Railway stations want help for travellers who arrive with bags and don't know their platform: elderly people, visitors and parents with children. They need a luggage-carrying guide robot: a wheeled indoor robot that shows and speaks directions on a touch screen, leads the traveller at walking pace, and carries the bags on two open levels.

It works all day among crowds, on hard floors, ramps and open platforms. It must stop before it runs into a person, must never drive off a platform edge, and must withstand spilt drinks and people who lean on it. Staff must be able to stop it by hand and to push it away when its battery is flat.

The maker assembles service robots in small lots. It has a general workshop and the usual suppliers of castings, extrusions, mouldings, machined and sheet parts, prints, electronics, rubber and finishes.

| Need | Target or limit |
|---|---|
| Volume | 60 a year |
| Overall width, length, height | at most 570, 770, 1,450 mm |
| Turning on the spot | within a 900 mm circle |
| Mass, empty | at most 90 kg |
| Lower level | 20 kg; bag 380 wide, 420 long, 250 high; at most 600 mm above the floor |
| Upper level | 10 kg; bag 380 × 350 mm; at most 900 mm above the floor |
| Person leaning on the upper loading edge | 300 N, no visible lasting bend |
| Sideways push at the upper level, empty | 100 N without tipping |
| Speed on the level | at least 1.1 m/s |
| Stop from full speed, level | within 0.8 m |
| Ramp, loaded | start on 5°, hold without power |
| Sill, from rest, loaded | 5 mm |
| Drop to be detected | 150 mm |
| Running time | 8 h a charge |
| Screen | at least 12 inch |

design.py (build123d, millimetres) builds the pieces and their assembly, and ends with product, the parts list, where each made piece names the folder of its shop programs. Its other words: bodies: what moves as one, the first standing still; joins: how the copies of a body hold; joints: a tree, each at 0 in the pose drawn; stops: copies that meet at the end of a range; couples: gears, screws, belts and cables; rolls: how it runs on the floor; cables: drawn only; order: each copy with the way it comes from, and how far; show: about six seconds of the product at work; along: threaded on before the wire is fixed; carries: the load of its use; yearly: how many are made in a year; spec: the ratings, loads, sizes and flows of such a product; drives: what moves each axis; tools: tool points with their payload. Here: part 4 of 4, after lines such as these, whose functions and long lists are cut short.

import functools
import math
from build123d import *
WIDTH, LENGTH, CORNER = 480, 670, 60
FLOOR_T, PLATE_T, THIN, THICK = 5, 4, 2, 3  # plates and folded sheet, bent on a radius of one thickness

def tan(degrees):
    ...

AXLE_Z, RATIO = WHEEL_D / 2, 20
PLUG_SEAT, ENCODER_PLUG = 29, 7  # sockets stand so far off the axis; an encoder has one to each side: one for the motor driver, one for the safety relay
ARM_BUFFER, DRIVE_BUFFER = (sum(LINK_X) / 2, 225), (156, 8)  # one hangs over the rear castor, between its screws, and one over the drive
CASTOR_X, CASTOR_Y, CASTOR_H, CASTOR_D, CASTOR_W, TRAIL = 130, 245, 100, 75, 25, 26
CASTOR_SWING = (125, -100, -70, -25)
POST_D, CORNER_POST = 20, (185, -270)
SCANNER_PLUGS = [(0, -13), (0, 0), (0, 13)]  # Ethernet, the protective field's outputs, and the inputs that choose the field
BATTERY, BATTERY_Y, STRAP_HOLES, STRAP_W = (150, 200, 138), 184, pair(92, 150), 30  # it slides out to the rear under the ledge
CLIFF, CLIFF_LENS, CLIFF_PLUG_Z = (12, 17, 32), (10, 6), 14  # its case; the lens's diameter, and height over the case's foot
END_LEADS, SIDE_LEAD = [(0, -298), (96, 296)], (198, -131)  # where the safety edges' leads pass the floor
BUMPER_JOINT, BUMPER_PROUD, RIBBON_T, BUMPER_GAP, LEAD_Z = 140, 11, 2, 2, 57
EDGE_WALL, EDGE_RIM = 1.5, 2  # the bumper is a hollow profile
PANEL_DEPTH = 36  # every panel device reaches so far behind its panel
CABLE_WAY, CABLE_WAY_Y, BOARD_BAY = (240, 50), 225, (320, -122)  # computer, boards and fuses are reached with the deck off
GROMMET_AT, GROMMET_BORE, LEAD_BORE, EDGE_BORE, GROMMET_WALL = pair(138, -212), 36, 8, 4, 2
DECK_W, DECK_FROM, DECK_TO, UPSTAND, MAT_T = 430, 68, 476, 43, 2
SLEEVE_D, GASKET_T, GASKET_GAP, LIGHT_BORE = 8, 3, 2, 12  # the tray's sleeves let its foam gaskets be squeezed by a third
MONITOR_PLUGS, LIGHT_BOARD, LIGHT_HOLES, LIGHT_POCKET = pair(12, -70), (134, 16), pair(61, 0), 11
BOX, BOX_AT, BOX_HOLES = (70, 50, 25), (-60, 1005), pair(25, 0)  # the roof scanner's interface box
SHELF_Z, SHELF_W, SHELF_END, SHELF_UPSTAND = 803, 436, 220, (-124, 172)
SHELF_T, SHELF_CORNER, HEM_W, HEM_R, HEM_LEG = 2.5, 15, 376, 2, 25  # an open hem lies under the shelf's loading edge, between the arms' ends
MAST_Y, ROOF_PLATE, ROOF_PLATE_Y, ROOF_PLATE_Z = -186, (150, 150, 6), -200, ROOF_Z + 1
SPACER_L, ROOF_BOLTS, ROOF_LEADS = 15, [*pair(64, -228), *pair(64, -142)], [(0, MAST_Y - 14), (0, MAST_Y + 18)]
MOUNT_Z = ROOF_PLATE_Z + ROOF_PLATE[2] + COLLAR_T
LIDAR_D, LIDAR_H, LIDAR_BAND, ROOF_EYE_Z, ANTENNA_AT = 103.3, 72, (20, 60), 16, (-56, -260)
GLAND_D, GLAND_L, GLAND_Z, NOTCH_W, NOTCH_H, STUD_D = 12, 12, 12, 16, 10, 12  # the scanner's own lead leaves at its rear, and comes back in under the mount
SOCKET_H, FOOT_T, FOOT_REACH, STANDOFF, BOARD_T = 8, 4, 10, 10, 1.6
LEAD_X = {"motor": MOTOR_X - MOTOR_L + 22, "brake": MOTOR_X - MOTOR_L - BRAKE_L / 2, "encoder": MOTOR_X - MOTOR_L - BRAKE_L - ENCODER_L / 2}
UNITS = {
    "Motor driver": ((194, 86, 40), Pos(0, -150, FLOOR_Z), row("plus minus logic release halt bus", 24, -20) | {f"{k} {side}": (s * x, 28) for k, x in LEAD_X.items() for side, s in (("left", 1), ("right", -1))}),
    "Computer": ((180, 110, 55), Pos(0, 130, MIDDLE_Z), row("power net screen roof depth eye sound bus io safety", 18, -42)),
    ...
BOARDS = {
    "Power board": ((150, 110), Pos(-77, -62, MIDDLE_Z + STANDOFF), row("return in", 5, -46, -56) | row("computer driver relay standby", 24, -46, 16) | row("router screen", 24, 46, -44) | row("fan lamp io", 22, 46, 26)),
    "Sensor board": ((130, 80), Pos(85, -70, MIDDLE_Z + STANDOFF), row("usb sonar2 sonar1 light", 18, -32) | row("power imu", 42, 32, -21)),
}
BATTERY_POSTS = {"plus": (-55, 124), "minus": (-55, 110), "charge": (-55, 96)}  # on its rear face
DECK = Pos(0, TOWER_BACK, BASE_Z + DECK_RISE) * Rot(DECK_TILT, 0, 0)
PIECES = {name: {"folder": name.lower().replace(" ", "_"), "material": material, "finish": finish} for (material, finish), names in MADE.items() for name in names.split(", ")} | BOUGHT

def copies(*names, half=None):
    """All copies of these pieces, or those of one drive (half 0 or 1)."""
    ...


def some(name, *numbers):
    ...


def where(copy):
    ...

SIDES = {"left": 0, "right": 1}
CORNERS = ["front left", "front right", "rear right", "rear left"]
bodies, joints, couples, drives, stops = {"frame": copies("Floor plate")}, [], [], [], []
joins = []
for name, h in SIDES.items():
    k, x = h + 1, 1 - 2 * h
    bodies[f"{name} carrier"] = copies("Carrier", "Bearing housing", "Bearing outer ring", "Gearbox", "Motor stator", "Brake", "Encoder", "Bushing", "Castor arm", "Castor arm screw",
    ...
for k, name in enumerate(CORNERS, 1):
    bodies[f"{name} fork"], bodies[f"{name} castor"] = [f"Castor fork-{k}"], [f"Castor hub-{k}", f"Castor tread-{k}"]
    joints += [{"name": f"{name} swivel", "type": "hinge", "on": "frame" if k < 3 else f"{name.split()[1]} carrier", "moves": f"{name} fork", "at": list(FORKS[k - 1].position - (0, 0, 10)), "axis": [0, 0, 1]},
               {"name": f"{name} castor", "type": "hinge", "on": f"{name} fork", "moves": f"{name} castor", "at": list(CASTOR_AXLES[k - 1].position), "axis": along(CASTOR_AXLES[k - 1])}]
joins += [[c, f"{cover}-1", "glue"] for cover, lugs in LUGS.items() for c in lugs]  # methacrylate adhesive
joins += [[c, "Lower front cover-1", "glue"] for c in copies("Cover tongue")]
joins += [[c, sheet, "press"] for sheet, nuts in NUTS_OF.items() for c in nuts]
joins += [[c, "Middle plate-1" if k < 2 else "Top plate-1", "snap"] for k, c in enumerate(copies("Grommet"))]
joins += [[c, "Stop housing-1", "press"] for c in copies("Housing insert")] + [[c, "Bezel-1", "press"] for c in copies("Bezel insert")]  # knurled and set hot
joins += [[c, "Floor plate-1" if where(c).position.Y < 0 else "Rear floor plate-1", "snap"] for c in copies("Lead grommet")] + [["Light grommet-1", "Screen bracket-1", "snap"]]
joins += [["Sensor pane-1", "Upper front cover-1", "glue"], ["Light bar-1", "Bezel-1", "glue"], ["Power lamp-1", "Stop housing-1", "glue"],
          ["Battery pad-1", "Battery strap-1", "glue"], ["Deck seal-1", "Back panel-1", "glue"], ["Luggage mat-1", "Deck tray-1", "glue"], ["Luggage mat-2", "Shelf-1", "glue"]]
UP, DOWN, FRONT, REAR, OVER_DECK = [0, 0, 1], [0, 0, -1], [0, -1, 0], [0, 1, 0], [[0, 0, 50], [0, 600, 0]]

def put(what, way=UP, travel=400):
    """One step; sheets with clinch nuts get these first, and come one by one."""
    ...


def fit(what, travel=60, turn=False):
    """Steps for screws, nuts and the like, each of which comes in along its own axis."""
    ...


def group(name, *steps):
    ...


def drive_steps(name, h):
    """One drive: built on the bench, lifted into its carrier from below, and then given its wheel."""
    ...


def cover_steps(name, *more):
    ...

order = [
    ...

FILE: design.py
    *group("upper frame", put("Middle plate"), put(some("Grommet", 1, 2)), put("Frame post"), put("Upright"), fit("Frame foot screw"),
           put(copies("Stop post", "Drive stop post"), DOWN), fit("Stop post screw"), put("Buffer", DOWN)), *put(["@upper frame"]),
    *fit("Post head screw"), *fit("End wall screw"),
    *(step for k in range(1, 5) for step in [
        *group(f"floor sensor {k}", put(some("Floor sensor bracket", k)), fit(some("Floor sensor", k)), fit(some("Floor sensor screw", 2 * k - 1, 2 * k))), *put([f"@floor sensor {k}"])]),
    *group("front sensors", put("Sensor bracket"), put("Depth camera", FRONT), fit("Depth camera screw"), fit("Sonar"), fit("Sonar nut")), *put(["@front sensors"]),
    *put("Service panel"), *fit("Bracket screw", 200),
    *fit(copies("Main switch", "Switch knob"), 100), *fit(copies("Charging socket", "Reset button", "Release switch"), 100), *fit(copies("Panel nut")[2:]),
    *put("Fan"), *fit("Fan screw"), *fit("Fan guard", 20), *fit("Fan nut", 20),
    *group("side stop", put("Stop housing"), fit("Housing insert"), fit("Power lamp", turn=True)), *put(["@side stop"]), *fit("Cup screw", 200),
    *put(copies(*list(UNITS)[1:])), *fit("Unit screw", 200), *put("Board spacer"), *put(copies(*BOARDS)), *fit("Board screw", 200),
    *put("Top plate", UP, 700), *put(some("Grommet", 3, 4)), *fit("Frame head screw"),
    *put("Slot nut", UP, 700), *put("Upright angle", FRONT), *fit("Angle screw", 130), *fit("Angle foot screw"),
    *(step for name, h in SIDES.items() for step in drive_steps(name, h)),
    *(step for name, h in (("front", 0), ("rear", 1)) for step in [
        *group(f"{name} bumper", put(copies("End carrier", half=h)), put(copies("End bumper", "Contact strip", half=h)), fit(copies("End grommet", half=h))), *put([f"@{name} bumper"], DOWN, 100)]),
    *fit("End tab screw", 90), *put("Bumper stay", DOWN, 60), *fit("Stay screw", 90),
    *(step for name, h in SIDES.items() for step in [
        *group(f"{name} bumper", put(copies("Side carrier", half=h)), put(copies("Side bumper", "Side strip", half=h), [1 - 2 * h, 0, 0]), fit(copies("Side grommet", half=h))), *put([f"@{name} bumper"], DOWN, 100)]),
    *put("Wheel guard", UP, 100), *fit("Side tab screw", 90), *put(some("Cover lug", 15, 16), UP, 100), *fit("Backing lug screw", 90),
    *put("Battery", REAR), *put("Battery keeper", REAR), *fit("Keeper screw", 90),
    *cover_steps("Lower front cover", fit("Cover tongue")), *put(["@lower front cover"], FRONT, 700),
    *cover_steps("Lower rear cover"), *put(["@lower rear cover"], REAR), *fit("Lower cover screw", 90),
    *cover_steps("Upper front cover", put("Sensor pane", REAR, 700)), *put(["@upper front cover"], FRONT, 700),

    *fit(copies("Side stop button", "Side stop head"), 100), *fit(["Panel nut-2"]),  # through the cover; the nut is reached from the open rear
    *cover_steps("Upper rear cover"), *put(["@upper rear cover"], REAR), *fit("Stop cover screw"),
    *group("bezel", put("Bezel"), fit("Bezel insert"), put("Light bar", FRONT), put("Light board", REAR), fit("Light screw")),
    *group("screen", put("Screen bracket"), put("Light grommet", REAR), put(copies("Monitor", "Touch glass"), FRONT), fit("Monitor screw"), put("Face camera", FRONT), fit("Face camera screw"), put(["@bezel"], FRONT), fit("Bezel screw")),
    *put("Roof bridge"), *fit("Roof bridge screw"), *put(["@screen"], FRONT), *fit("Screen bracket screw"),
    *group("back", put("Back panel"), put("Scanner box", FRONT), fit("Box screw")), *put(["@back"], [[0, 150, 0], [0, 0, 800]]), *fit("Back panel screw"), *fit("Upper cover screw"),
    *cover_steps("Tower shell", fit(["Stop button-1", "Stop head-1"], 100), fit(["Panel nut-1"])), *put(["@tower shell"], FRONT), *fit("Shell screw"),
    *put("Roof spacer"),
    *group("mast", put("Roof plate"), put("Scanner collar"), put("Scanner mount"), fit("Mount screw"), put("Dowel"), put(copies("Roof scanner", "Scanner window")), fit("Tripod screw"),
           fit(copies("Roof camera", "Roof lens")), put("Antenna")),
    *put(["@mast"]), *fit("Roof screw", 130),  # the risers of the head are laid before the back panel goes on, and plugged through the open hatch
    *group("hatch", put("Head hatch"), put("Speaker", FRONT), fit("Speaker screw")), *put(["@hatch"], REAR), *fit("Hatch screw"), *put("Deck seal", REAR),
    *put("Front rail", OVER_DECK), *put("Rear rail", UP, 800), *fit("Front rail screw"), *fit("Rear rail screw"),
    *put("Deck cover", OVER_DECK), *fit("Tray sleeve"), *put("Tray gasket", list(Plane(DECK).z_dir), 100), *put("Deck tray", OVER_DECK), *fit("Deck screw"), *put(["Luggage mat-1"], UP, 800),
    *put(copies("Left shelf arm", "Right shelf arm"), REAR, 600), *fit("Arm screw"), *put("Shelf", REAR, 600), *fit("Shelf screw"), *put(["Luggage mat-2"], REAR, 600),
]

# ---------------------------------------------------------------- harness
# Supply rails
#   Battery, 21 to 29.4 V, 40 A: battery > main fuse > main switch > contactor; back through the minus bar. 6 mm2 wire.
#   Drives, 17 A rated and 50 A for a second: contactor > motor driver.
#   Control, 6 A at 21 V: the contactor's live stud > 15 A control fuse > power board, 1.5 mm2 after the fuse. The board's fuses sit in holders:
#     10 A for all, and 4 A for the computer, which takes 9 to 36 V.
#   24 V regulated, 1.7 A of 2.5: converter on the power board > the driver's logic and the brakes (2 A fuse), safety relay with floor sensors and
#     contactor coil (1 A), and the release battery's charger (1 A).
#   12 V, 2.8 A of 5: converter on the power board > router and its three scanners (1.7 A), monitor (0.8 A), fan and lamp.
#   5 V, 0.3 A of 3: converter on the power board > sensor board. Cameras and speakers live on the computer's USB.
#   29.4 V, 10 A: charging socket > the battery's management board; its interlock contact goes to the safety relay.
#   24 V release, 0.6 A: release battery > key switch > the driver's release terminal > both brakes, for over an hour, with the main battery flat or off.
# Drivers and inputs
#   Each motor with its Hall sensors, each brake and each encoder has its own lead to the motor driver, which takes its orders from the computer by CAN.
#   The roof scanner (through its interface box), both corner scanners and the antenna go to the router; depth, face and roof cameras, monitor and
#   speakers to the computer. Ultrasonic heads, inertial unit and light bar go to the sensor board, and that by USB to the computer.
#   To the safety relay go both stop buttons, the four safety edges, the field outputs of both corner scanners, the four floor sensors, the second output of
#   each encoder, the release switch, the charging interlock and the reset button. Every input is live when all is well, so a lost lead or supply stops the robot.
#   The relay orders the driver's quick stop at once; a second later it drops the contactor and safe torque off, and the brakes close. If the encoders show
#   that the speed isn't falling, it does so without waiting. The computer stays on; over its link it reads the relay's state and may ask for docking mode.
# Safe speed: the relay works out speed and direction of each wheel in both channels, and chooses the scanners' field from them; no software of the computer can
#   shrink it. Each field is the longest stop at its speed, and at least 280 mm for a foot under the scan plane and the scanner's tolerance.
#   To 1.26 m/s: field 1250 mm. The quick stop (0.1 s, then 1.5 m/s2) takes 655 mm; the brakes alone take 570 mm, and 960 mm down a 5 degree ramp.
#   To 0.8 m/s, which is also the speed on slopes: field 750 mm. The brakes alone take 420 mm down that ramp.
#   To 0.3 m/s, which is the limit in reverse and at the corners when turning on the spot: field 400 mm on each side that advances. The stop takes 75 mm.
#   Standing, no side advances, so a guest at the screen or shelf trips nothing; a field stop clears itself two seconds after the field is free.
#   Docking mode, also for lifts: only here does it move with the fields off, and the relay trips over 0.05 m/s or 7 degrees a second, which the safety edges' 6 mm of give can stop.
# Drop guard: each floor sensor has its own input, and the relay blanks its laser through the test input five times a second; an output that doesn't follow is a fault.
#   The beams meet the floor at 860 mm, 850 mm ahead of the leading castors and outside the drive wheels' track, and trip at 1200 mm: a drop of 110 mm, but no ramp's crest.
#   Either sensor of an end stops the robot. After that its pair is muted only while both encoders show travel away from the edge, so the robot can back off.
# Apart from the single wires of the battery circuit and the light bar, each line is a sheathed cable with all its cores
# Each bundle is tied above its grommet, which takes its pull off the plugs; the ties are left out
BEND, BYPASS = 3.6, -128  # bend radius, in cable diameters; a lane inside the right frame post


def point(copy, x=0, y=0, z=0):
    return (where(copy) * Pos(x, y, z)).position


def level(p, z):
    return Vector(p.X, p.Y, z)


def tail(copy, reach, run, x=0, y=0):
    """A lead that leaves a socket at z = reach on the copy, straight on for run."""
    return [point(copy, x, y, reach), point(copy, x, y, reach + math.copysign(run, reach))]


def slot(grommet, i, j):
    """One of nine places in a grommet."""
    return point(f"Grommet-{grommet}", 8.5 * i, 8.5 * j)


def run(corners, z, *stations):
    """Goes on up or down to the height z, and there through the stations to a riser."""
    start = corners if z is None else [*corners, level(corners[-1], z)]
    return [*start, *(level(Vector(p), start[-1].Z) for p in stations)]


# Each end lists the corners from its plug to the place where it rises or drops into the harness over the middle plate.
ENDS = {f"{name} {key}": [point(f"{name}-1", x, y, size[2] + SOCKET_H)] for name, (size, _, sockets) in UNITS.items() for key, (x, y) in sockets.items()}
ENDS |= {f"{name} {key}": [point(f"{name}-1", x, y, BOARD_T)] for name, (_, _, sockets) in BOARDS.items() for key, (x, y) in sockets.items()}
ENDS |= {f"Motor driver {key}": run(ENDS[f"Motor driver {key}"], z, slot(*at)) for key, z, at in
         (("plus", 205, (2, 1, 1)), ("minus", 225, (2, 1, 0)), ("logic", 245, (2, 1, -1)), ("release", 245, (1, -1, -1)), ("halt", 225, (1, -1, 0)), ("bus", 205, (1, -1, 1)))}
DEVICE, SCANNER_PLUG, DRIVE_PLUG_Z, BESIDE_BATTERY = -PANEL_DEPTH - SOCKET_H, -35 - SOCKET_H, AXLE_Z + PLUG_SEAT + SOCKET_H, BATTERY[0] / 2 + 29
for k, (key, (x, z)) in enumerate(BATTERY_POSTS.items()):  # they leave the battery's way to the rear free once they are unplugged
    plug = point("Battery-1", x, BATTERY[1] / 2 + SOCKET_H, z)
    ENDS[f"Battery {key}"] = run([plug], None, (x, plug.Y + 24), (-BESIDE_BATTERY, plug.Y + 24), (-BESIDE_BATTERY, CABLE_WAY_Y + 13 * (1 - k)))
RIBBON_BACK = BUMPER_PROUD - EDGE_WALL - RIBBON_T
BEHIND_STOP = ARM_BUFFER[1] + POST_D  # the right edge's lead passes behind the stop post
END_RIBBON, SIDE_RIBBON = LENGTH / 2 + RIBBON_BACK, [Vector(WIDTH / 2 + RIBBON_BACK, SIDE_LEAD[1], LEAD_Z), Vector(*SIDE_LEAD, LEAD_Z)]
GLAND = point("Roof scanner-1", 0, LIDAR_D / 2 + GLAND_L, GLAND_Z)
ENDS |= {f"Floor sensor {k}": [point(f"Floor sensor-{k}", 0, CLIFF[1] + SOCKET_H + y, CLIFF_PLUG_Z) for y in (0, 12)] for k in range(1, 5)}
ENDS |= {
    "Front edge": run(run([Vector(0, -END_RIBBON, LEAD_Z)], None, END_LEADS[0]), 155, slot(1, 0, -1)),
    "Rear edge": run(run([Vector(0, END_RIBBON, LEAD_Z)], None, (0, END_LEADS[1][1]), END_LEADS[1]), 175, (END_LEADS[1][0], CABLE_WAY_Y + 13)),
    "Left edge": run(SIDE_RIBBON, 175, (SIDE_LEAD[0], GROMMET_AT[0][1]), slot(1, 1, 0)),
    "Right edge": run([Vector(-p.X, -p.Y, p.Z) for p in SIDE_RIBBON], 160, (-SIDE_LEAD[0], BEHIND_STOP), (-ARM_BUFFER[0], BEHIND_STOP), (-BESIDE_BATTERY - 10, CABLE_WAY_Y)),
    "Front scanner": run(tail("Corner scanner-1", SCANNER_PLUG, 25, *SCANNER_PLUGS[0]), None, slot(2, -1, 0)),
    "Front field": run(tail("Corner scanner-1", SCANNER_PLUG, 35, *SCANNER_PLUGS[1]), None, slot(2, 0, -1)),
    "Front select": run(tail("Corner scanner-1", SCANNER_PLUG, 16, *SCANNER_PLUGS[2]), None, slot(2, -1, -1)),
    "Rear scanner": run(tail("Corner scanner-2", SCANNER_PLUG, 25, *SCANNER_PLUGS[0]), None, (BESIDE_BATTERY, CABLE_WAY_Y - 13)),
    "Rear field": run(tail("Corner scanner-2", SCANNER_PLUG, 35, *SCANNER_PLUGS[1]), None, (BESIDE_BATTERY + 6, CABLE_WAY_Y + 6)),
    "Rear select": run(tail("Corner scanner-2", SCANNER_PLUG, 16, *SCANNER_PLUGS[2]), None, (BESIDE_BATTERY + 10, CABLE_WAY_Y + 18)),
    **{f"{name} speed": run([Vector(way * LEAD_X["encoder"], ENCODER_PLUG, DRIVE_PLUG_Z)], 260, slot(k, 0, 1)) for name, way, k in (("Left", 1, 1), ("Right", -1, 2))},
    "Switch in": tail("Main switch-1", DEVICE, 26, -3.2),
    "Switch out": tail("Main switch-1", DEVICE, 26, 3.2),
    "Charge": tail("Charging socket-1", DEVICE, 24, -3),
    "Interlock": tail("Charging socket-1", DEVICE, 14, 3),
    "Reset": tail("Reset button-1", DEVICE, 14),
    **{f"Release {key}": tail("Release switch-1", DEVICE, 14, x) for key, x in (("in", 3.4), ("out", 0), ("contact", -3.4))},
    "Fan": [point("Fan-1", 20, 30, 18)],
    "Side stop": tail("Side stop button-1", DEVICE, 22),
    "Lamp": tail("Power lamp-1", -4, 95),
    "Sonar 1": tail("Sonar-1", -14 - SOCKET_H, 16),
    "Sonar 2": tail("Sonar-2", -14 - SOCKET_H, 16),
    "Depth camera": tail("Depth camera-1", -SOCKET_H, 24),
    "Top stop": run(run(tail("Stop button-1", DEVICE, 24), None, (172, -262)), 1010, slot(3, 1, 1)),
    "Light": run([point("Light board-1"), point("Light board-1", z=-65)], None, slot(3, 1, 0)),
    "Face camera": run(tail("Face camera-1", -SOCKET_H, 47), None, slot(3, 0, 0)),
    "Speaker": run(tail("Speaker-1", 26 + SOCKET_H, 45, 3), 980, slot(3, 0, 1)),
    "Screen signal": run(tail("Monitor-1", -SOCKET_H, 75, *MONITOR_PLUGS[0]), None, slot(4, 0, 0)),
    "Screen power": run(tail("Monitor-1", -SOCKET_H, 40, *MONITOR_PLUGS[1]), None, slot(4, 0, -1)),
    "Lidar": run([point("Scanner box-1", 0, -BOX[1] / 2 - SOCKET_H, BOX[2] / 2)], 945, slot(4, 1, 1)),
    "Roof camera": run(run([point("Roof camera-1", z=-26)], None, ROOF_LEADS[0]), 1100, (-40, -230)),
    "Aerial": run([point("Antenna-1", z=-ROOF_PLATE[2] - 12)], 1000, slot(4, -1, 0)),
}
ENDS["Roof camera"] = run(ENDS["Roof camera"], 1050, slot(4, -1, 1))
BOX_PLUG = point("Scanner box-1", 0, BOX[1] / 2 + SOCKET_H, BOX[2] / 2)
SCANNER_LEAD = [*run(run([GLAND, GLAND + (0, 20, 0)], MOUNT_Z + 4, ROOF_LEADS[1]), 1150, BOX_PLUG), BOX_PLUG]
RED, BLACK_LEAD, YELLOW, NET, SIGNAL = "red plastic", "black rubber", "yellow plastic", "blue plastic", "grey plastic"
# from, to, diameter, sheath, height of its lane, and whether the lane runs along x first, y first, by the bypass, or straight
HARNESS = [
    ("Battery plus", "Main fuse in", 6, RED, 420, "y"),
    ("Main fuse out", "Switch in", 6, RED, 410, ""),
    ("Switch out", "Contactor in", 6, RED, 445, ""),
    ("Contactor out", "Motor driver plus", 6, RED, 390, ""),
    ("Battery minus", "Minus bar battery", 6, BLACK_LEAD, 405, ""),
    ("Minus bar driver", "Motor driver minus", 6, BLACK_LEAD, 395, ""),
    ("Contactor tap", "Control fuse in", 6, RED, 430, "bypass"),
    ("Control fuse out", "Power board in", 3, RED, 385, "x"),
    ("Minus bar board", "Power board return", 3, BLACK_LEAD, 370, ""),
    ("Charge", "Battery charge", 5.5, BLACK_LEAD, 395, ""),
    ("Power board computer", "Computer power", 4.5, BLACK_LEAD, 430, ""),
    ("Power board driver", "Motor driver logic", 4, BLACK_LEAD, 395, ""),
    ("Power board relay", "Safety relay power", 3.5, BLACK_LEAD, 400, "y"),
    ("Power board standby", "Release battery charge", 3, BLACK_LEAD, 370, "x"),
    ("Power board router", "Router power", 4, BLACK_LEAD, 370, ""),
    ("Power board screen", "Screen power", 4, BLACK_LEAD, 420, ""),
    ("Power board fan", "Fan", 3, BLACK_LEAD, 445, "y"),
    ("Power board lamp", "Lamp", 2.5, BLACK_LEAD, 395, "y"),
    ("Power board io", "Sensor board power", 3, BLACK_LEAD, 380, "y"),
    ("Release battery out", "Release in", 3, BLACK_LEAD, 385, ""),
    ("Release out", "Motor driver release", 3, BLACK_LEAD, 405, ""),
    ("Safety relay release", "Release contact", 3, YELLOW, 390, ""),
    ("Safety relay coil", "Contactor coil", 3.5, YELLOW, 390, ""),
    ("Safety relay halt", "Motor driver halt", 3.5, YELLOW, 380, ""),
    ("Safety relay top", "Top stop", 4, YELLOW, 435, "x"),
    ("Safety relay side", "Side stop", 4, YELLOW, 425, "x"),
    ("Safety relay front", "Front edge", 3, YELLOW, 415, "y"),
    ("Safety relay rear", "Rear edge", 3, YELLOW, 445, ""),
    ("Safety relay edge1", "Left edge", 3, YELLOW, 430, ""),
    ("Safety relay edge2", "Right edge", 3, YELLOW, 390, ""),
    ("Safety relay field1", "Front field", 3.5, YELLOW, 410, ""),
    ("Safety relay field2", "Rear field", 3.5, YELLOW, 440, ""),
    ("Safety relay select1", "Front select", 3.5, YELLOW, 400, ""),
    ("Safety relay select2", "Rear select", 3.5, YELLOW, 400, ""),
    ("Safety relay speed1", "Left speed", 4, YELLOW, 425, "y"),
    ("Safety relay speed2", "Right speed", 4, YELLOW, 405, "x"),
    ("Safety relay floor1", "Floor sensor 1", 3, YELLOW, 425, ""),
    ("Safety relay floor2", "Floor sensor 2", 3, YELLOW, 425, ""),
    ("Safety relay floor3", "Floor sensor 3", 3, YELLOW, 440, ""),
    ("Safety relay floor4", "Floor sensor 4", 3, YELLOW, 405, ""),
    ("Safety relay reset", "Reset", 3, YELLOW, 380, ""),
    ("Safety relay charger", "Interlock", 3, YELLOW, 375, ""),
    ("Router front", "Front scanner", 5, NET, 415, ""),
    ("Router rear", "Rear scanner", 5, NET, 435, "x"),
    ("Router lidar", "Lidar", 5, NET, 425, ""),
    ("Router computer", "Computer net", 5, NET, 435, ""),
    ("Router aerial", "Aerial", 3, BLACK_LEAD, 415, "y"),
    ("Computer bus", "Motor driver bus", 4, SIGNAL, 380, "y"),
    ("Computer screen", "Screen signal", 5, SIGNAL, 430, "y"),
    ("Computer roof", "Roof camera", 3.5, SIGNAL, 435, ""),
    ("Computer depth", "Depth camera", 3.5, SIGNAL, 430, ""),
    ("Computer eye", "Face camera", 3.5, SIGNAL, 445, "y"),
    ("Computer sound", "Speaker", 3, SIGNAL, 445, "y"),
    ("Computer io", "Sensor board usb", 3.5, SIGNAL, 445, ""),
    ("Computer safety", "Safety relay link", 3.5, SIGNAL, 375, ""),
    ("Sensor board sonar1", "Sonar 1", 3, SIGNAL, 410, ""),
    ("Sensor board sonar2", "Sonar 2", 3, SIGNAL, 420, ""),
    ("Sensor board light", "Light", 3, SIGNAL, 430, "y"),
    ("Sensor board imu", "Inertial unit data", 3, SIGNAL, 385, "x"),
]


def lane(start, end, z, first):
    a, b = ENDS[start], ENDS[end]
    knee = {"x": [(b[-1].X, a[-1].Y)], "y": [(a[-1].X, b[-1].Y)], "bypass": [(BYPASS, a[-1].Y), (BYPASS, b[-1].Y)], "": []}[first]
    return run(a, z, *knee, b[-1]) + b[::-1]


def cable(d, finish, corners, last="frame"):
    """A cable on the frame, with a round bend at each corner. Its last leg may ride on another body; the leg before that takes up the swing."""
    through = [(corners[0], corners[1] - corners[0])]
    for a, b, c in zip(corners, corners[1:], corners[2:]):
        u, v = (b - a).normalized(), (c - b).normalized()
        reach = BEND * d * tan(u.get_angle(v) / 2)
        through += [(b - u * reach, u), (b + v * reach, v)]
    through += [(corners[-1], corners[-1] - corners[-2])]
    riders = ["frame"] * (len(through) - 3) + [last] * 3
    return {"d": d, "finish": finish, "through": [[body, [round(k, 2) for k in p], [round(k, 4) for k in way.normalized()]] for body, (p, way) in zip(riders, through)]}


def drive_lead(name, h, key, d):
    """An arch from the drive to the driver, loose enough for the rocker's whole swing."""
    end, y = ENDS[f"Motor driver {key} {name}"][0], -ENCODER_PLUG if key == "encoder" else 0
    return {"d": d, "finish": "orange plastic" if key == "motor" else SIGNAL,
            "through": [[f"{name} carrier", [end.X, y, DRIVE_PLUG_Z], UP], [f"{name} carrier", [end.X, y, 150], UP], ["frame", [end.X, end.Y, 150], DOWN], ["frame", list(end), DOWN]]}


ON_ROCKERS = {f"{name.capitalize()} speed": f"{name} carrier" for name in SIDES}
cables = [
    *(cable(d, finish, lane(start, end, z, first), ON_ROCKERS.get(end, "frame")) for start, end, d, finish, z, first in HARNESS if end != "Light"),
    *(cable(d / 2, core, [p + Vector(k, k, k) for p in lane(start, end, z, first)])  # the light bar's two single cores
      for start, end, d, _, z, first in HARNESS if end == "Light" for core, k in ((RED, -0.55), (BLACK_LEAD, 0.55))),
    *(drive_lead(name, h, key, d) for name, h in SIDES.items() for key, d in (("motor", 7), ("brake", 4), ("encoder", 5))),
    cable(3, SIGNAL, tail("Speaker-1", 26 + SOCKET_H, 22, -3) + tail("Speaker-2", 26 + SOCKET_H, 22)[::-1]),
    cable(5, BLACK_LEAD, SCANNER_LEAD),
]

TRIP = 900
ALIGN = {f"{name} swivel": -swing for name, swing in zip(CORNERS, CASTOR_SWING)}


def drive_on(run_length, seconds):
    move = {"roll": TRIP - abs(TRIP - run_length)} | {f"{name} castor": round(math.degrees(2 * run_length / CASTOR_D)) for name in CORNERS}
    return {"move": move, "seconds": seconds, "steady": True}


show = [{"move": ALIGN, "seconds": 0.6}, drive_on(TRIP, 1.8), {"move": {name: angle + 180 for name, angle in ALIGN.items()}, "seconds": 0.6}, drive_on(2 * TRIP, 3)]
product = {
    "name": "Luggage-carrying guide robot",
    "yearly": 60,
    "pieces": PIECES,
    "bodies": bodies,
    "joins": joins,
    "joints": joints,
    "couples": couples,
    "drives": drives,
    "stops": stops,
    "rolls": {"along": [0, -1, 0], "wheels": [["left wheel", "Tyre-1"], ["right wheel", "Tyre-2"]]},
    "tools": [{"on": "Deck tray-1", "at": list((DECK * Pos(0, (DECK_FROM + DECK_TO) / 2, GASKET_GAP + THIN)).position), "payload_kg": 20}, {"on": "Shelf-1", "at": [0, 0, SHELF_Z + SHELF_T], "payload_kg": 10}],
    "carries": [{"on": ["Deck tray-1"], "newtons": 200}, {"on": ["Shelf-1"], "newtons": 100}],
    "cables": cables,
    "order": order,
    "show": show,
    "spec": {"size": [WIDTH + 2 * BUMPER_PROUD, LENGTH + 2 * BUMPER_PROUD, 1315], "volts": 25.2, "watts": 125, "run_hours": 8,  # width over the bumpers; the stop head stands 11 further out
             "loads": [{"on": "Shelf-1", "newtons": 300, "way": DOWN, "at": [0, SHELF_END - HEM_LEG / 2, SHELF_Z + SHELF_T]}],  # a traveller leans on the loading edge
             "grams": 75000},
}
